Subject: Rail-hung sentry robot for our robot competitions

Hello,

We run robot competitions and training days, and we build our own arena equipment. We need a competition security robot: a sentry that hangs on a rail and patrols it without a driver, with one pan-tilt ball launcher above the rail and another below. We will build two a year.

The rail is two box sections stacked, 80 mm wide and 70 mm deep in all. Please include a 1,400 mm practice length for our posts, which take two M8 bolts across each end, 35 mm apart. The robot must go on and off without unbolting the rail. On that length it should travel at least 650 mm, reach 1.2 m/s and stop from full speed within 150 mm.

The balls are 16.8 mm and 3.2 g. It should hold 400, topped up from above. Each launcher should fire 8 a second at 18 m/s or more; 30 m/s is the legal limit. Both turn endlessly at 300 degrees a second and tilt at 150. The upper one covers 20 degrees down to 25 up, the lower one 50 down to level.

The rules allow 15 kg without balls. At any aim it must fit in 1 m of height and swing within 350 mm of the rail's centre. It carries the organiser's two scoring panels, 235 x 127 mm, leaning 15 degrees to face slightly down, and a speed tube on each muzzle. A stop button and the organiser's console must each cut every drive.

Power is our 22.8 V pack: 100 x 50 x 60 mm, 600 g, XT60 socket in its base, changed by hand. The arena is indoors and dry, but stray balls hit everything.

Parts and materials should stay under 9,000 dollars a robot, scoring kit aside. Our workshop is a two-person prototype shop. It has no money for moulds or press tools, and no glass-epoxy sheet.

Regards,
Arena equipment manager

**Design reasoning**

**Loads first**

I budget 12.6 kg for the robot. 500 balls add 500 x 3.2 g = 1.6 kg, so 14.2 kg moves. I set the travel speed at 1.4 m/s. Polyurethane on aluminium should grip at about 0.8, which allows 0.8 x 9.81 = 7.8 m/s² of braking if every loaded wheel is driven. The stop then takes 1.4² / (2 x 7.8) = 0.126 m. With one driven wheel carrying half the weight it takes twice that, and even from 1.2 m/s it needs 0.18 m. So both wheels are driven.

Each wheel passes about 55 N. On a 60 mm wheel that is 55 x 0.03 = 1.7 N m, against the 3 N m rating of an M3508 gear motor. The axle runs in two 6901 bearings, and an Oldham coupling takes up the offset between axle and motor.

If control fails, the carriage reaches the end with 0.5 x 14.2 x 1.4² = 14 J, and the wheels can push in another 110 N x 0.05 m = 5.5 J. A 60 J hydraulic absorber with 50 mm stroke stops that at about 400 N, or 3 g. I use 3 g for everything that is bolted on.

**Getting round a rail that stays on its posts**

A one-piece carriage would have to slide on from an end, and the posts are there. I split it. A trolley with the wheels and the upper turret stands on the rail. A body with the side plates, ball box and lower turret comes up round the rail from below, and four M5 thumb screws hang it on the trolley. No lead joins the two sides of the body over the rail, and those between the halves have plugs.

Eight side rollers, in pairs 52 mm apart in height, stop the carriage rolling about the rail. Each pair floats 0.75 mm in its block, is pushed against the rail and is then clamped. Four keepers run 1 mm below the rail and stop the carriage tipping.

**Two turrets, two ways for the balls**

One magazine for both turrets would have to pass balls through or round the rail into a turning joint. I give each turret its own. The upper balls ride in a basket on the turret, so its pan axis is free for a direct-drive GM6020 motor with a slip ring through its bore. The lower balls stay on the carriage, where a fixed funnel behind the rail can fill them, and drop down the pan axis. Their tube is 22 mm outside and the GM6020's bore is 18 mm, so the motor cannot sit on that axis. It stands 90 mm aside and drives through an HTD 5M belt, 48 teeth to 48. The same motor serves both pans and both tilts, so there is one spare to stock.

Each pan turns on a crossed-roller ring, 50 x 80 x 13, which takes the overturning load off the motor. In the upper joint the motor's own bearings would fight the ring, so its plate has arms that give along the axis. When the carriage brakes with a full upper basket, 1.0 kg of balls about 0.12 m behind the axis asks for 1.0 x 7.8 x 0.12 = 0.9 N m. The motor is rated at 1.2 and peaks at 2.0. The turret's own imbalance comes on top, so holding aim while braking is to be tested.

At the tilt joint a hose to the head would flex with every move. I bring the balls in through a hollow trunnion in a 6805 bearing instead, and the motor drives the other side. I estimate that the upper head is nose-heavy by 0.6 N m, half the motor's rating. There is no brake: without power a head sinks onto a padded pin 3 degrees below its range.

**Feeding and firing**

The feeder is an eight-pocket rotor at 75 rpm, which gives 8 x 75 / 60 = 10 balls a second. Its motor gives 1.0 N m at a 31 mm pocket radius, so it pushes with 32 N, and 58 N at peak. Balls drag in every bend. I keep the bores at 18 mm and the bends few, and the ways need dry PTFE spray. A spring plunger reaches 1.8 mm into the ball's path and holds the column short of the wheels.

Two 60 mm wheels with a 13 mm gap grip each ball. At 8,000 rpm the rim runs at 8,000 / 60 x π x 0.06 = 25 m/s, and a ball cannot leave faster than that. An 80 mm wheel at the same speed would run at 34 m/s and could break the 30 m/s limit.

**Making two a year without tooling**

Side plates, deck, rail fork and yoke cheeks are 5052 sheet, 3 or 4 mm, laser-cut and anodised, because there is no glass-epoxy. Only the four circuit boards are FR4, so they must be bought ready-made. Laser cutting makes lattice windows cheap; I round their corners to 2 mm. The box roof and floor, the pan plates and the upper bearing plate are routed phenolic laminate, about half the weight of aluminium at the same thickness. Wheel guards and basket walls are polycarbonate, which takes ball hits. Hubs, pulleys and trunnions are turned from 6061. Hoppers, chutes and ball guides have funnels and ball ways that would otherwise need moulds or joined pieces, so they are printed in PA12, with threaded inserts where screws go in.

The cost aim decides the heads: upper and lower share one launch plate, ball guide and wheel guard, with holes in the plate for either camera position.

**Power and leads**

The outlets are sized for 50.4 A in all, under the 60 A peak of the dock plug and the 90 A of the pack. An XT60 carries only 30 A continuously, so a 30 A main fuse follows it, in a closed holder on the front plate beside the dock, and the controllers keep the robot's total below that; launchers, turrets and logic alone are sized for 34.4 A, so firing may suffer even at a standstill, and the real draw has to be measured. How warm the plug gets at 30 A is to be tested. Three relays feed travel, turrets and launchers. They aren't in the model yet: the power board is drawn bare and still has to be laid out. Their coils are fed from the organiser's power module and return through the stop button, so either one drops every drive. The upper slip ring has 36 ways of 2 A, and a launcher's 12.5 A takes seven for each pole. The lower one has 15 A pairs round the ball tube. At each tilt joint the leads twist in a smooth liner of 14.6 mm bore through the motor.

**Order of work**

The heads are built first, as units, and then fitted to the trolley and the body on the bench. The belt slips up over the motor pulley while that motor is slid 4 mm inward in its slots. The trolley goes on the rail, the body is hung on, and the side rollers are set last. Without the body the trolley would topple off its two wheels in line, so a fork of 4 mm sheet on its right end straddles the rail, 1.5 mm clear on each side. Its legs overlap the rail's sides by 53 mm, so the trolley leans at most 3 / 53 = 0.06 rad, or 3 degrees. I estimate the trolley at 6 kg, with its weight up to 50 mm off the middle, which puts 6 x 9.81 x 0.05 / 0.053 = 56 N on a leg. The fork stays on, so nobody can forget it. With the body off the rail, two screws free the filler and bare the lower feeder. The pack lifts out past a sprung latch. Beside lithium cells the screws must end well clear: M3x8 in the latch and M3x6 in the dock plug would stop 1.0 and 0.5 mm from the pack, so they are M3x6 and M3x5, which leaves 3.0 and 1.5 mm.

**Check against the email**

- Rail and removal: met; 80 x 70 x 1,400 mm with two M8 holes 35 mm apart across each end; four thumb screws and the plugs free the robot, with the rail left on its posts, and the fork keeps the trolley upright meanwhile.
- Travel: met, 746 mm between the absorbers.
- Speed and stopping: 1.2 m/s is met, as it takes 382 rpm and an M3508 is rated for 469 at 24 V. From 1.4 m/s the stop is 0.126 m by calculation; 0.15 m needs a grip of 0.67, to be tested. After an emergency stop only resistors brake the motors, so that stop is longer; its length has to be worked out, and beyond 0.15 m the axles need brakes.
- 400 balls: I expect 500; to be tested. Filling from above: met, by the open basket and the funnel.
- Rate: 10 a second by calculation; to be tested with both launchers, also while travelling on less than 30 A.
- Ball speed: at most 25 m/s, so the limit is met while the controllers hold 8,000 rpm; I expect 20 or more, to be tested.
- Endless turning: met, with a slip ring in each pan joint.
- Pan and tilt speeds: set to 360 and 180 degrees a second; to be tested under load.
- Tilt ranges: met, -25 to +30 and -60 to +5 degrees.
- Mass: 12.6 kg by budget. A rough sum of the parts gives nearer 14.5 kg, which would add about an eighth to the energy at an end stop and leave only 0.5 kg under the limit, so it needs an exact sum and is to be tested on a scale.
- Height: met, about 870 mm with both heads at their outer stops.
- Swing: met, about 300 mm at the basket's tail.
- Scoring kit: met, two panels at 15 degrees and a speed tube on each muzzle. Battery: met, in a 101 x 51 mm holder with the main fuse beside its dock.
- Stop circuit: open until the power board is laid out with its relays; then to be tested.
- Hits from stray balls: to be tested.
- Cost: not costed; the parts must be priced against 9,000 dollars before release. Shared head parts, one turret motor type and no tooling serve it.

Weak spots, still open: the lower ball way could stall its feeder if it runs dry, at a friction of about 0.27 by my estimate; the real friction, dry and sprayed, is to be measured. A finger can reach the computer in the ball box, which needs a guard there. The ball guide and the upper hopper each have a sliver of wall, 0.45 and 0.40 mm thick, to be thickened before printing. Both slip rings are made to order, so a spare of each should be on the shelf.

design.py (build123d, millimetres) builds the pieces and their assembly, and ends with product, the parts list, where each made piece names the folder of its shop programs. Its other words: bodies: what moves as one, the first standing still; joins: how the copies of a body hold; joints: a tree, each at 0 in the pose drawn; stops: copies that meet at the end of a range; couples: gears, screws, belts and cables; springs: their two ends; cables: drawn only; order: each copy with the way it comes from, and how far; show: about six seconds of the product at work; stands: false if it is held, hung or bolted down; mounted: what a wall, door or bench holds; limbs: a latch, tab or flap that bends as part of its piece; yearly: how many are made in a year; spec: the ratings, loads, sizes and flows of such a product; drives: what moves each axis; tools: tool points with their payload. Part 1 of 5:

FILE: design.py
"""Rail-hung sentry robot: a carriage on a beam, with a pan-tilt ball launcher above it and another below.

x runs along the rail and -y out of the front panel. Carriage sizes count from the middle of the rail's top face;
yoke and head sizes from the point where the bore crosses the tilt axis.
"""

import math
from collections import defaultdict

from build123d import *


# ---------------------------------------------------------------- pose
RAIL_TOP = 395
UPPER_PAN, UPPER_DROOP = 8, 24
LOWER_PAN, LOWER_DROOP = -10, 30
UPPER_TILT_Z, LOWER_TILT_Z, UPPER_OFFSET, LOWER_OFFSET = 266, -287, 5, -12
UPPER_ELEVATION, LOWER_ELEVATION = (-25, 30), (-60, 5)

# ---------------------------------------------------------------- fastenings and stock
CLEAR = {2.5: 2.9, 3: 3.4, 4: 4.5, 5: 5.5, 6: 6.6, 8: 9}
PITCH = {2.5: 0.45, 3: 0.5, 4: 0.7, 5: 0.8, 6: 1.0}
FOIL, THIN, PLATE, THICK = 1, 2, 3, 4
WINDOW_R, EDGE_R, WEB = 2, 3, 4
LEAD_IN, GLUE_GAP, PRINT_PLAY = 0.5, 0.1, 0.3
BLOCK, BLOCK_L, BLOCK_WIDE, BLOCK_CLOSE = 10, 30, 10, 4.5  # corner block, and its two pairs of holes
TUBE, TUBE_WALL, TUBE_R = 20, 1.2, 2
CORE_SIDE = TUBE - 2 * TUBE_WALL - PRINT_PLAY
INSERT_D, INSERT_L, CORE_INSERT, SUNK_D = 4, 5, (5, 8), 6.8
SPACER_L, BOARD_T, SOCKET_DEPTH = 10, 1.6, 1.5

# ---------------------------------------------------------------- rail
RAIL_L, RAIL_W, RAIL_H, RAIL_WALL = 1400, 80, 35, 1.5  # a practice length of two stacked sections
RAIL_END_X, RAIL_END_W, RAIL_END_L, RAIL_END_DROP, RAIL_END_T = 725, 70, 68, 50, 4
RAIL_BOLTS, POST_BOLT_X = [(668, -22), (668, 22)], 688  # two M8 bolts across each end hold the rail in its post's fork
ABSORBER_D, ABSORBER_PITCH, ABSORBER_BODY, ABSORBER_STROKE, ABSORBER_CAP = 20, 1.5, (-94, 12), 50, 8  # AC2050
ABSORBER_X = RAIL_END_X - RAIL_END_T - ABSORBER_BODY[1] - ABSORBER_STROKE - ABSORBER_CAP

# ---------------------------------------------------------------- carriage
SIDE_X, SIDE_Y, SIDE_TOP = 120, 85, 58
SIDE_OUT = SIDE_Y + PLATE
DECK_TOP = SIDE_TOP + THICK
GATE_X, GATE_Z, GATE_BLOCK, GATE_SCREW, GATE_TAB = 62, 50, (24, 12, 14), 8, 24  # four thumb screws hang the body on the trolley
FORK_GAP, FORK_DEPTH, FORK_ARCH, FORK_TIP_W, FORK_OUT, FORK_BLOCK_Y = 1.5, 58, 52, 14, 67, 56  # keeps the trolley upright while the body is off
REAR_SHOULDER, FILLER_GAP_X, REAR_TAB_TOP = (75, 6), 114, -130  # the rear plate is cut back for the travel motors and the filler
BOX_X, BOX_TOP, BOX_BOTTOM, WING_BOTTOM = 168, -82, -180, -156
FLOOR_TOP, FLOOR_END = BOX_BOTTOM + THICK, 132
TUBE_Y = SIDE_Y - TUBE / 2
UPPER_TUBE_Z, LOWER_TUBE_Z = -97, FLOOR_TOP + TUBE / 2
ROOF_Z = UPPER_TUBE_Z + TUBE / 2
ROOF_TOP = ROOF_Z + PLATE
LOWER_TUBE_ENDS = (-BOX_X + 1, 118)
SIDE_BOLTS = [(-40, UPPER_TUBE_Z), (40, UPPER_TUBE_Z), (0, LOWER_TUBE_Z)]
WING_BOLT_X, ROOF_BOLT_X, SHORT_ROOF_BOLT_X, FLOOR_BOLT_X = (132, 158), 146, 75, (-120, -20, 85)
TUBE_VENTS_X, TUBE_VENT_D = (-158, -145, -132), 9
END_BLOCK_Z, END_T = -140, 3
CABLE_HOLE, GROMMET_HOLE, GROMMET_AT = 12, 8, (-64, -113)

WHEEL_X, WHEEL_D, WHEEL_W, WHEEL_HUB_D, WHEEL_HUB_END = 98, 60, 26, 24, 24
AXLE_Z, AXLE_D, AXLE_FLAT, WHEEL_SCREW_Y = WHEEL_D / 2, 12, 5.5, 18.5
AXLE_BLOCK_Y, AXLE_BLOCK_T, AXLE_BLOCK_W, AXLE_BLOCK_SCREW = 30, 12, 36, 12
AXLE_BEARING = (12, 24, 6, 15.8)  # 6901: bore, outside, width, inner ring
AXLE_OUT = AXLE_BLOCK_Y + AXLE_BLOCK_T
COUPLING_D, COUPLING_Y, COUPLING_DEPTH, COUPLING_SCREW = 25, (44, 74), 10.5, 4.5  # Oldham coupling
MOTOR_BLOCK_Y, MOTOR_BLOCK_T, MOTOR_BLOCK_W, MOTOR_BLOCK_SCREW = 76, 8, 44, 17.5
TRAVEL_MOTOR_D, TRAVEL_MOTOR_L, TRAVEL_SHAFT_D, TRAVEL_SHAFT_L, TRAVEL_PCD, TRAVEL_PILOT = 42, 78, 10, 20, 35, 18  # M3508

ROLLER_D, KEEPER_D, ROLLER_W, ROLLER_STUD = 26, 16, 8, 5
ROLLER_COLLAR, KEEPER_COLLAR = 2, 7
ROLLER_PLAY, KEEPER_GAP = 0.1, 1
ROLLER_SPACER, ROLLER_SLEEVE, ROLLER_FLOAT = (14, 10), (8, 19), 0.75  # each pair floats in its block, is pushed against the rail and clamped there
ROLLER_Y, ROLLER_Z = RAIL_W / 2 + ROLLER_PLAY + ROLLER_D / 2, -RAIL_H
ROLLER_BLOCK_Y, ROLLER_BLOCK_W, ROLLER_BLOCK_H, ROLLER_BLOCK_SCREW = 45, 20, 20, 5.5
KEEPER_Z = -2 * RAIL_H - KEEPER_GAP - KEEPER_D / 2
KEEPER_BLOCK, KEEPER_BLOCK_L, KEEPER_SCREW = 12, 28, 9

PANEL_W, PANEL_H, PANEL_T, PANEL_LEAN = 235, 127, 16, 15  # the organiser's large scoring module
PANEL_Y, PANEL_Z, PANEL_SCREW_V, PANEL_SINK = 130, -122, 40, 6
BRACKET_X, BRACKET_T, BRACKET_Z, BRACKET_BACK_THREAD = 106, 10, (-173, -68), 8.5
LIGHT_W, LIGHT_H = 6, 58

BATTERY, DOCK_OUT, DOCK_FLANGE, DOCK_NOSE, DOCK_SCREW = (100, 50, 60), 15, (34, 16, 4), (16, 8.5, 12), 12.5  # XT60E panel plug
HOLDER_Z, HOLDER_WALL, HOLDER_BACK, HOLDER_EAR_X, HOLDER_BOLT_Z = -51, 2.5, 3, 60, (-40, -2)
LATCH_ROOM, LEAF_W, LEAF_T, LEAF_FOOT, LATCH_SCREW, HOOK, LATCH_SWING = 6, 30, 2, (19, 27), 8, 3.3, 6  # the leaf lies behind the front wall
HOLDER_W, HOLDER_D, HOLDER_H = BATTERY[0] + 1 + 2 * HOLDER_WALL, BATTERY[1] + 1 + HOLDER_WALL + HOLDER_BACK + LATCH_ROOM, BATTERY[2]
POST_OUT, POST_L, LATCH_T, HOLDER_RIBS, HOLDER_RIB_PITCH, FINGER_NOTCH = 47, 30, 4, 5, 16, (26, 18)
MAIN_FUSE, MAIN_FUSE_AT = (28, 22, 28), (83, -76)  # on the front plate, clear of the tray's way out; both leads enter at the end near the dock

SHELF_X, SHELF_W = (-208, -78), 64
SHELF_BOLTS = [(x, y) for x in (-114, -84) for y in (-23, 23)]
LOCATOR, LOCATOR_X, LOCATOR_LEG = (70, 56, 11), -171, 20
LOCATOR_SCREWS = [(LOCATOR_X + x, y) for x in (-28, 20) for y in (-22, 22)]

BUFFER_Z, BUFFER_STROKE = -98, 10  # the spring takes creep speed; then the rod stands on the wall and pushes the absorber
SLEEVE_D, SLEEVE_L, SLEEVE_FLANGE_D, SLEEVE_FLANGE_T, SLEEVE_SCREW = 12, 54, 30, 3, 10.5
ROD_D, ROD_NOSE_D, ROD_START, ROD_END, ROD_PIN, ROD_FLAT, PIN_D = 8, 5, 30, 104, 44, 2.5, 3
BUFFER_SPRING = {"wire": 1.0, "outer": 7.5, "active_coils": 13, "free_length": 34, "fitted_length": ROD_START}
PADDLE_L, PADDLE_H, PADDLE_SCREW, SENSOR_V, SENSOR_SCREW, PAD_T = 38, 32, 13, 10.5, 7, 3
PADDLE_MID = ROD_END - PADDLE_L / 2
TRAVEL = ABSORBER_X - (BOX_X + END_T + ROD_END + PAD_T)

POWER_BOARD, POWER_BOARD_AT, POWER_COVER_H = (112, 90), (0, -9), 56
HUB_BOARD, HUB_BOARD_AT, HUB_COVER_H, BOARD_EDGE, COVER_WALL = (60, 40), (0, 32), 34, 4, 1.6
POWER_SOCKETS = {"in": (-20, -34), "kit": (42.6, 38), "chassis": (-41, 27), "switched": (25, 26), "stop": (51, -14), "controller": (-42, -35),
                 "computer": (-33, -35), "right wheel": (-46, -16), "left wheel": (-36, -16), "hub": (-5, -34), "upper launcher": (22, -34), "lower launcher": (35, -34)}
HUB_SOCKETS, KIT_SOCKETS, VOLTS = [(7.5 * (k - 2.5), -4) for k in range(6)], [(12 * k, -14.5) for k in (-1, 0, 1)], 22.8
HUB_AMPS = (1, 1, 1, 3.5, 1.5)  # from the supply at rated torque and speed: the two pans, the lower feeder, the upper and the lower turret
OUTLET_AMPS = {"controller": 0.3, "computer": 1.1, "right wheel": 8, "left wheel": 8, "hub": sum(HUB_AMPS), "upper launcher": 12.5, "lower launcher": 12.5}
STOP_AT, STOP_D = (0, 10), 22  # on the power board's cover
CONTROLLER_SCREWS, MODULE_SCREWS, CONTROL_UNIT_SCREWS, LIGHT_BAR_SCREW = (48, 30), (52, 28), (32, 24), 46
CONTROLLER_AT, MODULE_AT, CONTROL_UNIT_AT, TRAVEL_DRIVER_AT, HEAD_CONTROLLER_AT = (0, 20), (0, -30), (0, -22), (75, -26), (-36.5, -3)
COMPUTER, COMPUTER_SCREWS, BOX_COMPUTER_X = (91, 61, 35), (76, 46), 97

# ---------------------------------------------------------------- pan joints
MOTOR_D, MOTOR_H, MOTOR_BORE, MOTOR_BOSS, MOTOR_BASE_PCD, MOTOR_ROTOR_PCD = 66.7, 45, 18, 46, 52, 28  # GM6020
MOTOR_POST, MOTOR_PLATE_D, MOTOR_PASS, HUB_D, ROTOR_GRIP, COUNTERBORE = 27.5, 66, 50, 44, 14, 8
PAN_BEARING = (50, 80, 13, 65)  # crossed-roller ring RB5013
RING_BORE, RING_D, RING_H = PAN_BEARING[:3]
HOUSING_D, HOUSING_LIP, HOUSING_PCD, RING_PASS = 98, 3, 89, 72
SHOULDER_D, CLAMP_T, CLAMP_BORE, CLAMP_PCD, SPIGOT_D, SPIGOT_L = 57, 4, 37, 43.5, RING_BORE - 0.01, RING_H - 0.2
DECK_TUBE_L, DECK_TUBE_Y, DECK_TUBE_BOLT_X, DECK_TUBE_VENTS = 136, 60, 58, (-38, 38)
RING_TOP = DECK_TOP + TUBE
UPPER_PLATE_Z, UPPER_HUB_PCD, NECK_D, HUB_BORE = 93, 48, 36, 16
UPPER_PLATE_TOP, ROTOR_PILOT_D, ROTOR_PILOT_L = UPPER_PLATE_Z + THICK, MOTOR_BORE - 0.03, 3
FLEXURE_W, FLEXURE_ARC = 4, 68
CAPSULE_D, CAPSULE_L, CAPSULE_FLANGE, CAPSULE_PCD, SPINDLE_D, SPINDLE_TOP = 16, 43, 36, 28, 7, 66
CAPSULE_SCREW, BUSH_L, BUSH_SQUEEZE = 2.5, 5, 0.5  # a rubber bush, drawn unsqueezed, turns the capsule's spindle
LOWER_PLATE_TOP, LOWER_HUB_FLANGE_D, LOWER_HUB_PCD = -213, 70, 62
PULLEY_TEETH, BELT_PITCH, PULLEY_TOP, TOOTH_W, GROOVE_W, GROOVE_DEPTH = 48, 5, -184, 13, 3.3, 2.2  # HTD 5M
PULLEY_D = PULLEY_TEETH * BELT_PITCH / math.pi - 1.14
PULLEY_FLANGE_D, PULLEY_FLANGE_T, PULLEY_BORE, DRUM_D, DRUM_BOTTOM = 80, 2, 54, 74, -206
BELT_CENTRES, BELT_W, BELT_T, BELT_TAKE_UP = 90, 9, 1.6, 4
COLLECTOR_D, COLLECTOR_BORE, COLLECTOR_H, COLLECTOR_PCD = 52, 24, 26, 42  # through-bore slip ring
KEY_W, KEY_OUT = 3, 13.5  # rib on the ball tube that keeps the slip ring's core from turning

# ---------------------------------------------------------------- ball way and feeders
BALL_WAY, WAY_OUT, WAY_BEND, TIGHT_BEND, BARREL_BORE = 18, 22, 35, 24, 19  # for balls of 16.8; the ways are lubricated with dry PTFE spray, since a column of balls drags in every bend
BOWL_R, BOWL_WALL, BOWL_FLOOR, BOWL_H, BOWL_BOSS_X, BIN_WALL = 40, 2.5, 3, 28, 34, 1.6
POCKETS, POCKET_R, POCKET_CIRCLE, POCKET_RAKE, POCKET_RAMP, ROTOR_R, TOOTH_Z = 8, 9, 31, 18, 4.8, 39, (9.6, 19.5)
TOWER_BORE, TOWER_D, TOWER_FOOT_D, TOWER_PCD, FINGER_TOP, FINGER_W = 25.4, 28.6, 44.8, 36, 9, 8
FEED_FACE, TOWER_TOP, BELL_D, BELL_TOP = 42, 45, 33.4, 60
FEED_HUB_D, FEED_HUB_Z, FEED_HUB_PCD, FEED_SET_Z = 22, (47.5, 57), 15, 52
WIPER_Z, WIPER_START, WIPER_END, WIPER_EARS, WIPER_EAR_R, WIPER_SCREW_R = 20.3, -110, -8, (-90, -15), (38.5, 50), 46
LEAD_ROLLER_D, LEAD_ROLLER_COLLAR, WIPER_BAY = 8, 3.5, (-29, -53, 12, -20)
WAY_Z, MOUTH_X = BOWL_FLOOR + BALL_WAY / 2, 42
FEED_MOTOR_D, FEED_MOTOR_L, FEED_SHAFT_D, FEED_SHAFT_L, FEED_PCD, FEED_PILOT = 24.4, 48, 6, 16, 17, 10  # M2006
UPPER_BOWL, UPPER_SKIRT, UPPER_FUNNEL, UPPER_BIN_Y, UPPER_BIN_TOP = (-4, 86), 8, 18, (42.5, 159), 156
LOWER_BOWL_AT, LOWER_BOWL_Z, LOWER_FUNNEL, LOWER_ELBOW = (-124, 42), -155.5, 22, 30
LOWER_REACH, LOWER_SKIRT, LOWER_BIN_TOP = math.hypot(*LOWER_BOWL_AT), LOWER_BOWL_Z - FLOOR_TOP, ROOF_Z - 1
LOWER_BOWL_TURN = math.degrees(math.asin(POCKET_CIRCLE / LOWER_REACH) - math.asin(LOWER_BOWL_AT[1] / LOWER_REACH))  # the outlet points at the pan axis
LOWER_BIN, FILLER_THROAT, FILLER_MOUTH = (-161, -18, -62, 84.5), (-167, 44, -115, 116), (-226, 44, -115, 140)  # x and y from and to
FILLER_Z, FILLER_HOOD, FILLER_SCREWS = (-78, -44, 8), -2 * RAIL_H - 3, [(x, FILLER_THROAT[3], -120) for x in (-152, -132)]  # throat, flare and rim
LOOM_SLEEVE_D, LOOM_SLEEVE_Z = 34, (-186, -156)
CHUTE_LEAN, CHUTE_FLANGE_T = 11, 3
MOUTH_EAR_W, MOUTH_EAR_REACH, MOUTH_LUG_T = 14, 17, 9  # tie the upper chute to its feeder against the push of the balls

# ---------------------------------------------------------------- yokes
MOTOR_CHEEK_X, FEED_CHEEK_X, CHEEK_Y = -72, 54, 38  # inner faces
LEFT_OUT, RIGHT_OUT = MOTOR_CHEEK_X - THICK, FEED_CHEEK_X + THICK
YOKE_MID = (RIGHT_OUT + LEFT_OUT) / 2
UPPER_FOOT, LOWER_FOOT = UPPER_PLATE_TOP - UPPER_TILT_Z, LOWER_PLATE_TOP - THICK - LOWER_TILT_Z
UPPER_BLOCKS_Y, LOWER_BLOCKS_Y = (-20, 12), (-27.5, 27.5)
FRONT_WALL_TOP, FRONT_WALL_END, FRONT_BLOCK_Z, YOKE_COMPUTER_Z = -52, 68, -116, -110
UPPER_HUB_BOARD, LOWER_HUB_BOARD, PLUG_WINDOW = (-4, -124), (-38, 73), (-26, -131, -10, -89)
STRIP_Y, STRIP_H, STRIP_BLOCKS_X = -44, 20, (-25, 27)
TRUNNION_BEARING = (25, 37, 7, 28.8)  # 6805
TRUNNION_X, TRUNNION_FLANGE_D, TRUNNION_FLANGE_T, TRUNNION_PCD, TRUNNION_PILOT = 38.5, 48, 5, 40, 26
GUARD_REACH, GUARD_T, SHIELD_T, DOME_D, DOME_H, DOME_EYE, DOME_SPOKES = 68, 3, 2, 88, 14, 44, 8
UPPER_SHIELD_Z, LOWER_SHIELD_Z, SHIELD_Y, SHIELD_GAP = (-46, 22), (-31, 54), -27, 14
BASKET_SLOPE, BASKET_FRONT_Y, BASKET_FRONT_Z, BASKET_BLOCK_Z = 42, 40, (-110, -38), -74
BASKET_REAR_FOOT, BASKET_REAR_L = (160, -110), 160
BASKET_BOLTS = [(28, -110), (28, -60)]
BASKET_SIDE = [(20, -121), (70, -121), (80, -143), (132, -143), (291, 0), (154, -24), (178, 6), (42, -28), (42, -52), (20, -52)]

# ---------------------------------------------------------------- heads
HEAD_Z, HEAD_GUARD_Z = 22, -12
HEAD_TOP = HEAD_Z + PLATE
LAUNCH_X, LAUNCH_Y, LAUNCH_WHEEL_D, LAUNCH_WHEEL_H, LAUNCH_WEB = 36.5, -78, 60, 18, 2.5
LAUNCH_MOTOR_D, LAUNCH_BASE_PCD, LAUNCH_ROTOR_PCD = 40, 18, 16
GUIDE_W, GUIDE_Y = 37, (-111, -37)
DETENT_Y, DETENT_D, DETENT_TIP, DETENT_SEAT = -60, 6, 6, 11  # holds the next ball short of the wheels
GUIDE_BOLTS = [(s * x, y) for x, y in ((14, -42), (13, -106)) for s in (-1, 1)]
BARREL_W, BARREL_H, MUZZLE_Y, BARREL_SCREWS = 38, 36, -186, [(-9, -119), (9, -119)]
DRIVE_BLOCK_X, DRIVE_BLOCK_SCREWS_Y, DRIVE_BLOCK_NOSE = (-68, -58), (-29, -17), -35
DRIVE_BLOCK_CHIN = [(-12, -21), (DRIVE_BLOCK_NOSE, 6)]
REST_D, REST_L, REST_LEVER, TAIL_LEVER, REST_OVERRUN = 12, 10, 23, 28, 3  # padded pins under the chin and the tail of each head
BEARING_BLOCK_X, BEARING_BLOCK_SCREWS_Y, BEARING_BLOCK_NOSE, BEARING_BLOCK_R = (38, 48), (-36, -25), -42, 22
CAMERA, CAMERA_L, CAMERA_X, LENS_D, LENS_L = 29, 42, -49, 28, 24
C_MOUNT_D, C_MOUNT_L, C_MOUNT_PITCH = 25.4, 4, 25.4 / 32  # C-mount, 1"-32
UPPER_CAMERA_Y, LOWER_CAMERA_Y, CAMERA_SCREWS_Y, MOUNT_BOLTS = -18, -98, (26, 36), [(-8, 50), (8, 50)]
MOUNT_W, MOUNT_T, CAMERA_FLOOR = 36, 3, 6
CAGE_W, CAGE_BLOCK_Y, CAGE_BAR = 55, -47, (-52, 110)
CAGE_SIDE = [(-64, HEAD_TOP), (-22, HEAD_TOP), (-8, 70), (-49, 119), (-122, 81), (-97, 30), (-68, 30)]
FACE_AT, FACE_LEAN, FACE_H, FACE_T, FACE_LUG = (-107, 55), 24, 54, 3, (20, 5.5)
HOOD_D, HOOD_L, HOOD_FLOOR, HOOD_LENS, HOOD_LASER, HOOD_SCREW = 50, 14, 4, (4, 15), (-13, 6), 11
LASER_L, LASER_BOSS_D, CAGE_BOX = 18, 10, (32, 15, 16, 16)

UP, DOWN, LEFT, RIGHT, FRONT, BACK = (0, 0, 1), (0, 0, -1), (-1, 0, 0), (1, 0, 0), (0, -1, 0), (0, 1, 0)
BASED = (Align.CENTER, Align.CENTER, Align.MIN)
BOTH = (-1, 1)


# ================================================================ patterns and features
def polar(r, angle):
    return r * math.cos(math.radians(angle)), r * math.sin(math.radians(angle))


def bolt_circle(pcd, count, start=0.0, at=(0, 0)):
    return [(at[0] + x, at[1] + y) for x, y in (polar(pcd / 2, start + 360 * k / count) for k in range(count))]


def corners(w, h, at=(0, 0)):
    return [(at[0] + i * w / 2, at[1] + j * h / 2) for i in BOTH for j in BOTH]


def pair(at, half, angle=0):
    return bolt_circle(2 * half, 2, angle, at)


def board_holes(size, at=(0, 0)):
    return corners(size[0] - 2 * BOARD_EDGE, size[1] - 2 * BOARD_EDGE, at)


def rectangle(x0, y0, x1, y1):
    return [(x0, y0), (x1, y0), (x1, y1), (x0, y1)]


def anticlockwise(points):
    return points if sum(a[0] * b[1] - b[0] * a[1] for a, b in zip(points, points[1:] + points[:1])) > 0 else points[::-1]


def outline(points, r=EDGE_R, mode=Mode.ADD):
    """A polygon with every corner rounded."""
    face = Face(Wire.make_polygon(anticlockwise(points)))
    add(face.fillet_2d(r, face.vertices()), mode=mode)


def holes(points, d):
    with Locations(*points):
        Circle(d / 2, mode=Mode.SUBTRACT)


def slots(points, length, width, angle=0):
    with Locations(*points):
        SlotOverall(length, width, rotation=angle, mode=Mode.SUBTRACT)


def trimmed(cell, at, inward):
    """The part of a convex cell that lies on the inward side of a line."""
    out = []
    for a, b in zip(cell, cell[1:] + cell[:1]):
        da, db = (a - at).dot(inward), (b - at).dot(inward)
        if da >= 0:
            out.append(a)
        if da * db < 0:
            out.append(a + (b - a) * (da / (da - db)))
    return out


def windows(cells, field, keep=(), land=6.0, web=WEB):
    """Round-cornered windows: the cells within a convex field, with webs between them and a land round each point to keep."""
    faces, field = [], [Vector(p) for p in anticlockwise(field)]
    for cell in cells:
        cell = rim = [Vector(p) for p in anticlockwise(cell)]
        for border, margin in ((rim, web / 2), (field, 0)):
            for a, b in zip(border, border[1:] + border[:1]):
                inward = Vector(a.Y - b.Y, b.X - a.X).normalized()
                cell = trimmed(cell, a + inward * (margin + WINDOW_R), inward)
        for x, y, *r in keep:
            if cell:
                away = (sum(cell, Vector()) / len(cell) - Vector(x, y + 1e-3)).normalized()
                cell = trimmed(cell, Vector(x, y) + away * ((r[0] if r else land) + WINDOW_R), away)
        cell = [a for a, b in zip(cell, cell[1:] + cell[:1]) if (a - b).length > 0.8]
        if len(cell) > 2 and Face(Wire.make_polygon(cell)).area > 6:
            faces.append(Face(Wire.make_polygon(cell).offset_2d(WINDOW_R)))
    if faces:
        add(faces, mode=Mode.SUBTRACT)


def truss(field, across, up, keep=(), land=6.0, web=WEB):
    """A lattice of triangles that fills a convex field."""
    xs, ys = [p[0] for p in field], [p[1] for p in field]
    x0, y0 = min(xs) - web / 2, min(ys) - web / 2
    w, h, cells = (max(xs) + web / 2 - x0) / across, (max(ys) + web / 2 - y0) / up, []
    for i in range(across):
        for j in range(up):
            a, b, c, d = rectangle(x0 + i * w, y0 + j * h, x0 + (i + 1) * w, y0 + (j + 1) * h)
            cells += [[a, b, c], [a, c, d]] if (i + j) % 2 else [[a, b, d], [b, c, d]]
    windows(cells, field, keep, land, web)


def slats(field, angle, pitch, length, keep=(), land=6.0, web=3.0):
    """Rows of slots at an angle that fill a convex field; a ball does not pass them."""
    mid, u, v = sum(map(Vector, field), Vector()) / len(field), Vector(polar(length, angle)), Vector(polar(pitch, angle + 90))
    reach = max((Vector(p) - mid).length for p in field)
    rows, columns = math.ceil(reach / length), math.ceil(reach / pitch)
    cells = [[tuple(mid + u * a + v * b)[:2] for a, b in rectangle(i, j, i + 1, j + 1)] for i in range(-rows, rows) for j in range(-columns, columns)]
    windows(cells, field, keep, land, web)


def facing(at, way, x=None):
    """A place whose z points along way."""
    return Location(Plane(at, x or (BACK if abs(way[0]) > 0.9999 else RIGHT if abs(way[0]) < 1e-6 else Vector(UP).cross(Vector(way))), way))


def bores(points, way, d, depth):
    """Flat-ended holes that enter at the points from the side way."""
    with Locations(*[facing(p, way) for p in points]):
        Cylinder(d / 2, depth, align=(Align.CENTER, Align.CENTER, Align.MAX), mode=Mode.SUBTRACT)


def tap_drill_depth(size, depth):
    return depth + 3 * PITCH[size]


def tapped(points, way, size, depth):
    """Blind tapped holes, with the tap drill's run-on."""
    bores(points, way, size, depth)
    bores(points, way, size - PITCH[size], tap_drill_depth(size, depth))


def raised(points, z):
    return [(x, y, z) for x, y in points]


def brick(x, y, z, mode=Mode.ADD):
    with Locations((min(x), min(y), min(z))):
        Box(abs(x[1] - x[0]), abs(y[1] - y[0]), abs(z[1] - z[0]), align=Align.MIN, mode=mode)


def drum(d, z0, z1, at=(0, 0), mode=Mode.ADD):
    with Locations((*at, min(z0, z1))):
        Cylinder(d / 2, abs(z1 - z0), align=BASED, mode=mode)


def turned(section, mode=Mode.ADD):
    """Revolves a half section of (diameter, z) about z."""
    revolve(Face(Wire.make_polygon([(d / 2, 0, z) for d, z in section])), Axis.Z, mode=mode)


def ball_way(start, heading, *moves):
    """The centre line of a chute: straight lengths, and bends given as (angle, side) or (angle, side, radius)."""
    at, heading, edges = Vector(start), Vector(heading).normalized(), []
    for move in moves:
        if isinstance(move, tuple):
            angle, side = math.radians(move[0]), Vector(move[1])
            side = (side - heading * side.dot(heading)).normalized()
            end = at + (heading * math.sin(angle) + side * (1 - math.cos(angle))) * (*move, WAY_BEND)[2]
            edges.append(Edge.make_tangent_arc(at, heading, end))
            heading = heading * math.cos(angle) + side * math.sin(angle)
        else:
            end = at + heading * move
            edges.append(Edge.make_line(at, end))
        at = end
    return Wire(edges)


def pipe(path, d, mode=Mode.ADD):
    sweep(Face(Wire.make_circle(d / 2, Plane(path @ 0, z_dir=path % 0))), path, mode=mode)


def bell_mouth(at, way):
    """A lead-in where a ball enters a tube that ends at a point and opens toward way."""
    with Locations(facing(at, tuple(round(v, 6) for v in way))):
        Cone(BALL_WAY / 2 - 0.5, BALL_WAY / 2 + 1, 3, align=(Align.CENTER, Align.CENTER, Align.MAX), mode=Mode.SUBTRACT)


# ================================================================ hole patterns that several pieces share
MOTOR_POSTS = corners(2 * MOTOR_POST, 2 * MOTOR_POST)
BELT_POSTS = corners(40, 94)  # their screws lie outside belt and pulley, where a key reaches them
MOTOR_BASE_SCREWS, MOTOR_ROTOR_SCREWS = bolt_circle(MOTOR_BASE_PCD, 3, 90), bolt_circle(MOTOR_ROTOR_PCD, 3, 90)
HOUSING_SCREWS, CLAMP_SCREWS = bolt_circle(HOUSING_PCD, 6, 30), bolt_circle(CLAMP_PCD, 6)
UPPER_HUB_SCREWS, LOWER_HUB_SCREWS = bolt_circle(UPPER_HUB_PCD, 6), bolt_circle(LOWER_HUB_PCD, 6, 30)
COLLECTOR_SCREWS, CAPSULE_SCREWS = bolt_circle(COLLECTOR_PCD, 3, 60), bolt_circle(CAPSULE_PCD, 2)
COLLECTOR_LEADS = [polar(COLLECTOR_PCD / 2, angle) for angle in (100, 140, 220)]
LOWER_MOTOR_POSTS = [(BELT_CENTRES + x, y) for x, y in BELT_POSTS]
DECK_TUBE_BOLTS = corners(2 * DECK_TUBE_BOLT_X, 2 * DECK_TUBE_Y)
TRAVEL_SCREWS, FEED_SCREWS = bolt_circle(TRAVEL_PCD, 4, 45), bolt_circle(FEED_PCD, 3, 90)
LAUNCH_BASE_SCREWS, LAUNCH_ROTOR_SCREWS = bolt_circle(LAUNCH_BASE_PCD, 4, 45), bolt_circle(LAUNCH_ROTOR_PCD, 3)
BRACKET_SCREWS = [(s * BRACKET_X, z) for s in BOTH for z in (UPPER_TUBE_Z, LOWER_TUBE_Z)]
PANEL_SCREWS = corners(2 * BRACKET_X, 2 * PANEL_SCREW_V)
HOLDER_BOLTS = [(s * HOLDER_EAR_X, z) for s in BOTH for z in HOLDER_BOLT_Z]
KEEPER_SCREWS = [p for at in corners(2 * WHEEL_X, 2 * ROLLER_BLOCK_Y + KEEPER_BLOCK) for p in pair(at, KEEPER_SCREW)]
ROOF_BOLTS = [*pair((0, -TUBE_Y), ROOF_BOLT_X), (ROOF_BOLT_X, TUBE_Y), (-SHORT_ROOF_BOLT_X, TUBE_Y)]
FLOOR_BOLTS = [(x, s * TUBE_Y) for x in FLOOR_BOLT_X for s in BOTH]
GATE_BLOCKS = corners(2 * GATE_X, 2 * SIDE_Y - GATE_BLOCK[1])
FORK_BLOCKS = [(SIDE_X + 2 - BLOCK / 2, s * FORK_BLOCK_Y) for s in BOTH]
FORK_SCREWS = [p for at in FORK_BLOCKS for p in pair(at, BLOCK_WIDE, 90)]
HEAD_CONTROLLER_SCREWS = corners(*CONTROLLER_SCREWS[::-1], HEAD_CONTROLLER_AT)
BOWL_SCREWS, ROTOR_SCREWS, TOWER_SCREWS = pair((0, 0), BOWL_BOSS_X), bolt_circle(FEED_HUB_PCD, 3, 60), bolt_circle(TOWER_PCD, 3, 90)
WIPER_SCREWS = [polar(WIPER_SCREW_R, angle) for angle in WIPER_EARS]
MOUTH_SCREW = (-POCKET_CIRCLE - MOUTH_EAR_REACH, WAY_Z)
LEAD_ROLLER_AT, LEAD_ROLLER_WAY = (*polar(WIPER_EAR_R[0], WIPER_START), WIPER_Z + LEAD_ROLLER_D / 2), (*polar(-1, WIPER_START), 0)
UPPER_FEED = Vector(0, UPPER_BOWL[1] - POCKET_CIRCLE, UPPER_FOOT + UPPER_SKIRT + WAY_Z)  # where each chute leads, seen from its trunnion
LOWER_FEED = Vector(0, 0, 2 * TIGHT_BEND)
BASKET_REAR_BLOCK = Vector(BASKET_REAR_FOOT) + Vector(polar(BASKET_REAR_L / 2, BASKET_SLOPE)) + Vector(polar(BLOCK / 2, BASKET_SLOPE + 90))
LOWER_BOWL = Pos(*LOWER_BOWL_AT, LOWER_BOWL_Z) * Rot(0, 0, LOWER_BOWL_TURN)
FACE_PLACE = facing((0, *FACE_AT), (0, *polar(-1, FACE_LEAN)))
FACE_LUGS = [tuple((FACE_PLACE * Pos(0, s * FACE_LUG[0], -FACE_LUG[1])).position)[1:] for s in BOTH]
PANEL_PLACE = facing((0, -PANEL_Y, PANEL_Z), (0, *polar(-1, PANEL_LEAN))) * Pos(0, 0, -PANEL_T)
LASER_PLACE = facing((0, HOOD_LASER[0], HOOD_FLOOR), (0, *polar(1, 90 - FACE_LEAN)))  # in the cage face, parallel to the bore


def rest_pin(elevation):
    """Where the pin stands on a motor cheek, so that the chin meets it just below the head's range."""
    heel, nose = map(Vector, DRIVE_BLOCK_CHIN)
    along = (nose - heel).normalized()
    out = Vector(-along.Y, along.X)
    return tuple((out * (heel.dot(out) + REST_D / 2) + along * REST_LEVER).rotate(Axis.Z, REST_OVERRUN - elevation[0]))[:2]


def stop_pins(elevation):
    """The rest pin, and the pin that the launch plate's tail meets just above the range."""
    return [rest_pin(elevation), tuple(Vector(TAIL_LEVER, HEAD_Z - REST_D / 2).rotate(Axis.Z, -REST_OVERRUN - elevation[1]))[:2]]


def trunnion_turn(feed):
    return math.degrees(math.atan2(feed.Z, feed.Y)) + 60


def trunnion_screws(feed):
    return bolt_circle(TRUNNION_PCD, 3, trunnion_turn(feed))


# ================================================================ rail
def make_rail_section():
    with BuildPart() as section:
        with BuildSketch(Plane.YZ):
            RectangleRounded(RAIL_W, RAIL_H, TUBE_R)
            RectangleRounded(RAIL_W - 2 * RAIL_WALL, RAIL_H - 2 * RAIL_WALL, TUBE_R - RAIL_WALL, mode=Mode.SUBTRACT)
        extrude(amount=RAIL_L / 2, both=True)
        bores([(s * x, y, RAIL_H / 2) for x, y in RAIL_BOLTS for s in BOTH], UP, CLEAR[6], RAIL_H)
        bores([(s * POST_BOLT_X, RAIL_W / 2, 0) for s in BOTH], BACK, CLEAR[8], RAIL_W)
    return section.part


def make_rail_plug():
    """Shuts the tube's end and keeps the bolts from crushing it."""
    w, h, reach = RAIL_W - 2 * RAIL_WALL - 2 * PRINT_PLAY, RAIL_H - 2 * RAIL_WALL - PRINT_PLAY, RAIL_L / 2 - RAIL_BOLTS[0][0]
    with BuildPart() as plug:
        with BuildSketch(Plane.YZ):
            RectangleRounded(w, h, TUBE_R)
        extrude(amount=-THIN)
        for _, y in RAIL_BOLTS:
            brick((-reach, 0), (y - 1.5, y + 1.5), (-h / 2, h / 2))
            drum(15, -h / 2, h / 2, (-reach, y))
            bores([(-reach, y, h / 2)], UP, CLEAR[6], h)
        with Locations(facing((POST_BOLT_X - RAIL_L / 2, 0, 0), BACK)):
            Cylinder(8, w)
            Cylinder(CLEAR[8] / 2, w, mode=Mode.SUBTRACT)
    return plug.part


def make_rail_end():
    """The angle that carries a shock absorber; x runs in from the rail's end."""
    reach, t = RAIL_END_L, RAIL_END_T
    with BuildPart() as angle:
        with BuildSketch(Plane.XZ) as side:
            Polygon((0, 0), (0, -RAIL_END_DROP), (t, -RAIL_END_DROP), (t, -t), (reach, -t), (reach, 0), align=None)
            fillet(side.vertices().sort_by_distance((t, -t, 0))[0], t)
            fillet(side.vertices().sort_by_distance((0, 0, 0))[0], 2 * t)
        extrude(amount=RAIL_END_W / 2, both=True)
        bores([(RAIL_END_X - x, y, 0) for x, y in RAIL_BOLTS], UP, CLEAR[6], t)
        bores([(t, 0, BUFFER_Z + 2 * RAIL_H)], RIGHT, ABSORBER_D + 0.5, t)
    return angle.part


# ================================================================ frame
def make_corner_block():
    with BuildPart() as block:
        Box(BLOCK_L, BLOCK, BLOCK)
        bores(raised(pair((0, 0), BLOCK_WIDE), BLOCK / 2), UP, 3, BLOCK)
        bores([(s * BLOCK_CLOSE, BLOCK / 2, 0) for s in BOTH], BACK, 3, BLOCK)
    return block.part


def frame_tube(ends, across, upright):
    """Square tube along x, with holes (x, d) through its sides and through its top."""
    with BuildPart() as tube:
        with BuildSketch(Plane.YZ.offset(ends[0])):
            RectangleRounded(TUBE, TUBE, TUBE_R)
            RectangleRounded(TUBE - 2 * TUBE_WALL, TUBE - 2 * TUBE_WALL, TUBE_R - TUBE_WALL, mode=Mode.SUBTRACT)
        extrude(amount=ends[1] - ends[0])
        for x, d in across:
            bores([(x, TUBE / 2, 0)], BACK, d, TUBE)
        for x, d in upright:
            bores([(x, 0, TUBE / 2)], UP, d, TUBE)
    return tube.part


def tube_core(ends, across, upright):
    """Bosses on a spine: it shuts the tube's ends, keeps the bolts from crushing it and holds the inserts for roof and floor."""
    side = CORE_SIDE
    bolts = [facing((x, 0, 0), way) for row, way in ((across, BACK), (upright, UP)) for x, d in row if d == CLEAR[4]]
    with BuildPart() as core:
        brick(ends, (-2.5, 2.5), (-2.5, 2.5))
        with BuildSketch(Plane.YZ.offset(ends[0]), Plane.YZ.offset(ends[1] - THIN)):
            RectangleRounded(side, side, TUBE_R)
        extrude(amount=THIN)
        with Locations(*bolts):
            Cylinder(5.5, side)
            Cylinder(CORE_INSERT[0] / 2, side, mode=Mode.SUBTRACT)
    return core.part


UPPER_TUBE = ((1 - BOX_X, BOX_X - 1),
              [(x, CLEAR[4]) for x, z in SIDE_BOLTS + BRACKET_SCREWS if z == UPPER_TUBE_Z] + [(s * x, CLEAR[4]) for x in WING_BOLT_X for s in BOTH],
              [(s * ROOF_BOLT_X, CLEAR[4]) for s in BOTH])
SHORT_TUBE = ((1 - BOX_X, FILLER_GAP_X), [hole for hole in UPPER_TUBE[1] if hole[0] < FILLER_GAP_X], [(-ROOF_BOLT_X, CLEAR[4]), (SHORT_ROOF_BOLT_X, CLEAR[4])])
LOWER_TUBE = (LOWER_TUBE_ENDS,
              [(x, CLEAR[4]) for x, z in SIDE_BOLTS + BRACKET_SCREWS if z == LOWER_TUBE_Z] + [(x, TUBE_VENT_D) for x in TUBE_VENTS_X],
              [(x, CLEAR[4]) for x in FLOOR_BOLT_X])
DECK_TUBE = ((-DECK_TUBE_L / 2, DECK_TUBE_L / 2), [(x, 5) for x in DECK_TUBE_VENTS] + [(s * LIGHT_BAR_SCREW, CLEAR[4]) for s in BOTH],
             [(s * DECK_TUBE_BOLT_X, CLEAR[4]) for s in BOTH])


def make_upper_frame_tube():
    return frame_tube(*UPPER_TUBE)


def make_short_frame_tube():
    return frame_tube(*SHORT_TUBE)


def make_lower_frame_tube():
    return frame_tube(*LOWER_TUBE)


def make_deck_tube():
    return frame_tube(*DECK_TUBE)


def make_upper_tube_core():
    return tube_core(*UPPER_TUBE)


def make_short_tube_core():
    return tube_core(*SHORT_TUBE)


def make_lower_tube_core():
    return tube_core(*LOWER_TUBE)


def make_deck_tube_core():
    return tube_core(*DECK_TUBE)


SIDE_M4 = SIDE_BOLTS + BRACKET_SCREWS + [p for s in BOTH for p in pair((s * WHEEL_X, ROLLER_Z), ROLLER_BLOCK_SCREW)]
GATE_HOLES = pair((0, GATE_Z), GATE_X)
HONEYCOMB_D, HONEYCOMB_PITCH, HONEYCOMB_X, HONEYCOMB_Z, HONEYCOMB_ROWS = 9, 12, 74, 49, 4
HONEYCOMB = [(s * (HONEYCOMB_X + HONEYCOMB_PITCH * (i + j % 2 / 2)), HONEYCOMB_Z - j * polar(HONEYCOMB_PITCH, 60)[1])
             for s in BOTH for j in range(HONEYCOMB_ROWS) for i in range(4 - j % 2)]


def side_plate_blank(left, right):
    """What both side plates share: the tab that finds the deck, the frame holes, and the windows behind the panel; left and right are its edges, from the bottom up."""
    tab = [(GATE_TAB / 2 + 1, SIDE_TOP), (GATE_TAB / 2 - 1, DECK_TOP), (1 - GATE_TAB / 2, DECK_TOP), (-GATE_TAB / 2 - 1, SIDE_TOP)]
    outline(right + left[::-1], 5)
    Polygon((0, SIDE_TOP - 1), *tab, align=None)
    holes(SIDE_M4, CLEAR[4])
    holes(GATE_HOLES, CLEAR[5])
    truss(rectangle(-98, WING_BOTTOM + 1, 98, UPPER_TUBE_Z - 11), 3, 1, web=5)
    slots([(s * 53, LOWER_TUBE_Z - 1) for s in BOTH], 88, 13)
    slots([(x, UPPER_TUBE_Z + 1) for x in (-73, 0, 73)], 50, 12)
    with Locations((0, -70)):
        RectangleRounded(112, 23, 6, mode=Mode.SUBTRACT)  # the leads pass here


def make_front_plate():
    small = HOLDER_BOLTS + board_holes(HUB_BOARD, HUB_BOARD_AT) + corners(*CONTROL_UNIT_SCREWS, CONTROL_UNIT_AT)
    with BuildPart() as plate:
        with BuildSketch():
            side_plate_blank(*[[(s * SIDE_X, BOX_BOTTOM), (s * SIDE_X, SIDE_TOP)] for s in BOTH])
            holes(small, CLEAR[3])
            holes(HONEYCOMB, HONEYCOMB_D)
            truss(rectangle(-64, 12, 64, 51), 6, 2, small + [(*p, 12) for p in GATE_HOLES])
            truss(rectangle(-53, -53, 53, 7), 3, 2, small, web=5)
            for s in BOTH:
                truss(rectangle(s * 69, -80, s * (SIDE_X - 5), 4), 2, 3, [(*p, 7) for p in SIDE_M4])
        extrude(amount=PLATE)
    return plate.part


REAR_BLOCK_SCREWS = pair((BOX_X - BLOCK / 2, END_BLOCK_Z), BLOCK_CLOSE, 90)


def make_rear_plate():
    """Carries the power board, the power module, the controller and the travel drivers; the filler passes over its low tab."""
    (x, z), small = REAR_SHOULDER, board_holes(POWER_BOARD, POWER_BOARD_AT) + corners(*CONTROLLER_SCREWS, CONTROLLER_AT) + corners(*MODULE_SCREWS, MODULE_AT)
    left = [(-SIDE_X, BOX_BOTTOM), (-SIDE_X, z), (-x, z), (-x, SIDE_TOP)]
    right = [(SIDE_X, BOX_BOTTOM), (SIDE_X, WING_BOTTOM), (BOX_X, WING_BOTTOM), (BOX_X, REAR_TAB_TOP), (FILLER_GAP_X, REAR_TAB_TOP), (FILLER_GAP_X, z), (x, z), (x, SIDE_TOP)]
    with BuildPart() as plate:
        with BuildSketch():
            side_plate_blank(left, right)
            holes(small + REAR_BLOCK_SCREWS, CLEAR[3])
            truss(rectangle(-55, -53, 55, 51), 4, 4, small + [(*p, 12) for p in GATE_HOLES], web=5)
            slots([(136, -139)], 36, 18)
            for s in BOTH:
                truss(rectangle(s * 64, -81, s * 108, -56), 2, 1)
        extrude(amount=PLATE)
    return plate.part


def make_wing():
    with BuildPart() as wing:
        with BuildSketch():
            outline(rectangle(SIDE_X + 1, WING_BOTTOM, BOX_X, BOX_TOP))
            holes([(x, UPPER_TUBE_Z) for x in WING_BOLT_X], CLEAR[4])
            holes(pair((BOX_X - BLOCK / 2, END_BLOCK_Z), BLOCK_CLOSE, 90), CLEAR[3])
            slots([(SIDE_X + 7.5 + 8.5 * i, z) for i in range(4) for z in (-116, -140)], 21, 5, 90)
        extrude(amount=PLATE)
    return wing.part


def end_wall(bottom, splay):
    screws = [p for s in BOTH for p in pair((s * (SIDE_Y - BLOCK / 2), END_BLOCK_Z), BLOCK_WIDE, 90)] + pair((0, BUFFER_Z), SLEEVE_SCREW)
    half = [(SIDE_OUT - splay, bottom), (SIDE_OUT, bottom + splay), (SIDE_OUT, BOX_TOP)]
    with BuildPart() as wall:
        with BuildSketch():
            outline(half + [(-y, z) for y, z in reversed(half)])
            holes(screws, CLEAR[3])
            slots([(s * y, END_BLOCK_Z) for y in (8, 24, 40, 56) for s in BOTH], 24, 9, 90)
            holes([GROMMET_AT], GROMMET_HOLE)
        extrude(amount=END_T)
    return wall.part


def make_left_end_wall():
    return end_wall(BOX_BOTTOM, 12)


def make_right_end_wall():
    return end_wall(WING_BOTTOM, 6)


def make_box_roof():
    """Lid of the ball box, cut back round the filler; the leads cross beneath it, away from the rail."""
    computer = corners(*COMPUTER_SCREWS, (BOX_COMPUTER_X, 0))
    keeper_y = ROLLER_BLOCK_Y - KEEPER_COLLAR - ROLLER_W / 2
    with BuildPart() as roof:
        with BuildSketch():
            outline([(-BOX_X, -SIDE_Y), (BOX_X, -SIDE_Y), (BOX_X, SIDE_Y), (-FILLER_GAP_X, SIDE_Y), (-FILLER_GAP_X, LOWER_BIN[1] - 2), (-BOX_X, LOWER_BIN[1] - 2)])
            holes(ROOF_BOLTS, CLEAR[4])
            holes(KEEPER_SCREWS + computer, CLEAR[3])
            with Locations(*corners(2 * WHEEL_X, 2 * keeper_y)):
                RectangleRounded(KEEPER_D + 2, ROLLER_W + 4, WINDOW_R, mode=Mode.SUBTRACT)
            with Locations(*pair((42, 0), 53, 90)):
                RectangleRounded(62, 20, 6, mode=Mode.SUBTRACT)
            slats(rectangle(-72, -57, -44, 57), 90, 14, 38)
            slats(rectangle(-10, -38, 46, 38), 90, 14, 38)
            truss(rectangle(116, -62, 160, 62), 1, 3, computer)
        extrude(amount=PLATE)
    return roof.part


def make_box_floor():
    bowl = pair(LOWER_BOWL_AT, BOWL_BOSS_X, LOWER_BOWL_TURN)
    with BuildPart() as floor:
        with BuildSketch():
            outline(rectangle(-BOX_X, -SIDE_Y, FLOOR_END, SIDE_Y))
            holes(FLOOR_BOLTS, CLEAR[4])
            holes(HOUSING_SCREWS + bowl, CLEAR[3])
            holes([(0, 0)], RING_PASS)
            holes([(BELT_CENTRES, 0)], MOTOR_PASS)
            slots(LOWER_MOTOR_POSTS, CLEAR[4] + 2 * BELT_TAKE_UP, CLEAR[4])  # to tension the belt
            truss(rectangle(-160, -60, -58, 6), 3, 2, web=6)
            holes([LOWER_BOWL_AT], 36)  # air for the feed motor
            slots([(BELT_CENTRES, s * 47) for s in BOTH], 18, 14, 90)
        extrude(amount=THICK)
    return floor.part


def make_deck():
    m4 = MOTOR_POSTS + DECK_TUBE_BOLTS + [p for at in corners(2 * WHEEL_X, 2 * AXLE_BLOCK_Y + AXLE_BLOCK_T) for p in pair(at, AXLE_BLOCK_SCREW)]
    m4 += [p for at in GATE_BLOCKS for p in pair(at, GATE_SCREW)] + [p for s in BOTH for p in pair((s * WHEEL_X, MOTOR_BLOCK_Y + MOTOR_BLOCK_T / 2), MOTOR_BLOCK_SCREW)]
    with BuildPart() as deck:
        with BuildSketch():
            outline(rectangle(-SIDE_X - 2, -SIDE_OUT, SIDE_X + 2, SIDE_OUT), 6)
            holes(m4, CLEAR[4])
            holes(SHELF_BOLTS + FORK_SCREWS, CLEAR[3])
            with Locations(*pair((0, 0), SIDE_OUT, 90)):
                Rectangle(GATE_TAB + 2.4, 2 * PLATE + 0.4, mode=Mode.SUBTRACT)
            slots(pair((0, 0), 60, 90), 96, 12)
            slots(pair((0, 0), 77, 90), 84, 8)
            holes([(0, 0)], MOTOR_PASS)
            with Locations(*pair((0, 0), WHEEL_X)):
                RectangleRounded(32, WHEEL_W + 6, EDGE_R, mode=Mode.SUBTRACT)
            for s in BOTH:
                truss(rectangle(s * 44, -42, s * 74, 42), 1, 3, web=5)
                for t in BOTH:
                    truss(rectangle(s * 76, t * 47, s * 116, 72 if t > 0 else -82), 2, 1, FORK_SCREWS)
        extrude(amount=THICK)
    return deck.part

def make_rail_fork():
    """Straddles the rail at the deck's right end, so that the trolley can't topple while the body is off."""
    inner = RAIL_W / 2 + FORK_GAP
    half = [(inner, FORK_ARCH), (inner, -FORK_DEPTH), (inner + FORK_TIP_W, -FORK_DEPTH), (FORK_OUT, AXLE_Z), (FORK_OUT, DECK_TOP + BLOCK)]
    with BuildPart() as fork:
        with BuildSketch():
            outline(half + [(-y, z) for y, z in reversed(half)])
            holes([p for _, y in FORK_BLOCKS for p in pair((y, DECK_TOP + BLOCK / 2), BLOCK_CLOSE)], CLEAR[3])
        extrude(amount=THICK)
    return fork.part


def make_gate_block():
    """Hangs under the deck and takes a thumb screw; its top face is z = 0."""
    length, width, height = GATE_BLOCK
    with BuildPart() as block:
        brick((-length / 2, length / 2), (-width / 2, width / 2), (-height, 0))
        bores(raised(pair((0, 0), GATE_SCREW), 0), UP, 4, height)
        bores([(0, width / 2, GATE_Z - SIDE_TOP)], BACK, 5, width)
    return block.part


def make_shelf():
    half = SHELF_W / 2
    with BuildPart() as shelf:
        with BuildSketch():
            outline([(SHELF_X[0], -half), (-130, -half), (-122, 3 - half), (SHELF_X[1], 3 - half), (SHELF_X[1], half - 3), (-122, half - 3), (-130, half), (SHELF_X[0], half)])
            holes(SHELF_BOLTS + LOCATOR_SCREWS, CLEAR[3])
            truss(rectangle(-146, -17, -86, 17), 2, 1)
        extrude(amount=PLATE)
    return shelf.part


BRACKET_FACE = [tuple((PANEL_PLACE * Pos(0, s * PANEL_SCREW_V, 0)).position)[1:] for s in BOTH]
BRACKET_WAY = (*polar(-1, PANEL_LEAN), 0)
BRACKET_THREAD = 11


def make_panel_bracket():
    """Wedge that leans a scoring panel; x is the carriage's y and y its z."""
    def face_at(z):
        return BRACKET_FACE[0][0] - (z - BRACKET_FACE[0][1]) * math.tan(math.radians(PANEL_LEAN)), z
    with BuildPart() as bracket:
        with BuildSketch():
            outline([(-SIDE_OUT, BRACKET_Z[0]), face_at(BRACKET_Z[0]), face_at(BRACKET_Z[1]), (-106, BRACKET_Z[1]), (-SIDE_OUT, -86)], 2)
            outline([(-92.5, -146), (-102, -146), (-113, -105), (-92.5, -105)], 3.5, Mode.SUBTRACT)
        extrude(amount=BRACKET_T)
        tapped([(-SIDE_OUT, z, BRACKET_T / 2) for z in (UPPER_TUBE_Z, LOWER_TUBE_Z)], RIGHT, 4, BRACKET_BACK_THREAD)
        tapped(raised(BRACKET_FACE, BRACKET_T / 2), BRACKET_WAY, 4, BRACKET_THREAD)
    return bracket.part


# ================================================================ travel drive
def bearing_seat(bearing, top, lip_bore):
    """A seat from the face at top, with a lead-in and a lip that touches the outer ring only."""
    d, floor = bearing[1], top - bearing[2]
    turned([(0, -1), (lip_bore, -1), (lip_bore, floor), (d, floor), (d, top - LEAD_IN), (d + 2 * LEAD_IN, top), (0, top)], Mode.SUBTRACT)


AXLE_BLOCK_TOP, AXLE_LIP, TRUNNION_LIP, BLOCK_THREAD = SIDE_TOP - AXLE_Z, 21, 34, 10


def make_axle_block():
    half = AXLE_BLOCK_W / 2
    with BuildPart() as block:
        with BuildSketch():
            outline([(-half, AXLE_BLOCK_TOP), (-half, -7), (-8, -17), (8, -17), (half, -7), (half, AXLE_BLOCK_TOP)], 2)
        extrude(amount=AXLE_BLOCK_T)
        bearing_seat(AXLE_BEARING, AXLE_BLOCK_T, AXLE_LIP)
        tapped([(s * AXLE_BLOCK_SCREW, AXLE_BLOCK_TOP, AXLE_BLOCK_T / 2) for s in BOTH], BACK, 4, BLOCK_THREAD)
    return block.part


def make_motor_block():
    """Hangs a travel motor from the deck, beside its axle's blocks."""
    half = MOTOR_BLOCK_W / 2
    with BuildPart() as block:
        with BuildSketch():
            outline([(-half, AXLE_BLOCK_TOP), (-half, -10), (-14, -18), (14, -18), (half, -10), (half, AXLE_BLOCK_TOP)], 2)
            holes(TRAVEL_SCREWS, CLEAR[4])
            holes([(0, 0)], TRAVEL_PILOT + 0.1)
        extrude(amount=MOTOR_BLOCK_T)
        tapped([(s * MOTOR_BLOCK_SCREW, AXLE_BLOCK_TOP, MOTOR_BLOCK_T / 2) for s in BOTH], BACK, 4, BLOCK_THREAD)
    return block.part


CLIP_D, CLIP_T, AXLE_COLLAR_D, STUB_D = 9, 1.1, 15, TRAVEL_SHAFT_D - 0.02
AXLE_JOURNAL, AXLE_TIP, AXLE_END = AXLE_D - 0.01, -AXLE_OUT - 4, COUPLING_Y[0] + COUPLING_DEPTH - 0.5
AXLE_OUTSIDE = [(AXLE_JOURNAL - 1, AXLE_TIP), (AXLE_JOURNAL, AXLE_TIP + LEAD_IN), (AXLE_JOURNAL, AXLE_OUT), (AXLE_COLLAR_D, AXLE_OUT), (AXLE_COLLAR_D, COUPLING_Y[0]),
                (STUB_D, COUPLING_Y[0]), (STUB_D, AXLE_END - LEAD_IN), (STUB_D - 1, AXLE_END)]
AXLE_GROOVE, STUB_FLAT = (-AXLE_OUT - CLIP_T - 0.05, -AXLE_OUT), TRAVEL_SHAFT_D / 2 - 0.5
AXLE_FLATS = [(AXLE_FLAT, WHEEL_SCREW_Y - 5, WHEEL_SCREW_Y + 5), (STUB_FLAT, COUPLING_Y[0] + 1, AXLE_END + 2)]
COUPLING_SCREWS = (COUPLING_Y[0] + COUPLING_SCREW, COUPLING_Y[1] - COUPLING_SCREW)


def make_axle():
    with BuildPart() as axle:
        turned([(0, AXLE_TIP), *AXLE_OUTSIDE, (0, AXLE_END)])
        turned([(CLIP_D, AXLE_GROOVE[0]), (AXLE_D, AXLE_GROOVE[0]), (AXLE_D, AXLE_GROOVE[1]), (CLIP_D, AXLE_GROOVE[1])], Mode.SUBTRACT)
        for x, *z in AXLE_FLATS:
            brick((x, AXLE_D), (-AXLE_D, AXLE_D), z, Mode.SUBTRACT)
    return axle.part


ROLLER_BLOCK_L = SIDE_Y - ROLLER_BLOCK_Y
ROLLER_BLOCK_HOLES = [(ROLLER_Y - ROLLER_BLOCK_Y, ROLLER_SLEEVE[0] + 2 * ROLLER_FLOAT), (ROLLER_BLOCK_L / 2 + 1, CABLE_HOLE)]


def make_roller_block():
    with BuildPart() as block:
        brick((-ROLLER_BLOCK_W / 2, ROLLER_BLOCK_W / 2), (0, ROLLER_BLOCK_L), (-ROLLER_BLOCK_H / 2, ROLLER_BLOCK_H / 2))
        for y, d in ROLLER_BLOCK_HOLES:
            bores([(0, y, ROLLER_BLOCK_H / 2)], UP, d, ROLLER_BLOCK_H)
        tapped([(s * ROLLER_BLOCK_SCREW, ROLLER_BLOCK_L, 0) for s in BOTH], BACK, 4, BLOCK_THREAD)
    return block.part


def make_keeper_block():
    with BuildPart() as block:
        Box(KEEPER_BLOCK_L, KEEPER_BLOCK, KEEPER_BLOCK, align=BASED)
        bores([(0, KEEPER_BLOCK / 2, KEEPER_Z - ROOF_TOP)], BACK, ROLLER_STUD, KEEPER_BLOCK)
        bores(raised(pair((0, 0), KEEPER_SCREW), KEEPER_BLOCK), UP, 3, KEEPER_BLOCK)
    return block.part


# ================================================================ buffers
SLEEVE_OUTSIDE = [(SLEEVE_FLANGE_D, 0), (SLEEVE_FLANGE_D, SLEEVE_FLANGE_T), (SLEEVE_D, SLEEVE_FLANGE_T), (SLEEVE_D, SLEEVE_L - LEAD_IN), (SLEEVE_D - 1, SLEEVE_L)]
SLEEVE_INSIDE = [(ROD_D, 0), (ROD_D, SLEEVE_L - LEAD_IN), (ROD_D + 1, SLEEVE_L)]
SLEEVE_SLOT_W, ROD_FIT = PIN_D + 0.2, ROD_D - 0.06
ROD_OUTSIDE = [(ROD_NOSE_D - 1, BUFFER_STROKE), (ROD_NOSE_D, BUFFER_STROKE + LEAD_IN), (ROD_NOSE_D, ROD_START), (ROD_FIT - 1, ROD_START), (ROD_FIT, ROD_START + LEAD_IN), (ROD_FIT, ROD_END)]
SLEEVE_SLOT = (ROD_PIN - BUFFER_STROKE - 1, ROD_PIN - 0.1)
ROD_FLAT_START = ROD_END - PADDLE_L - 1
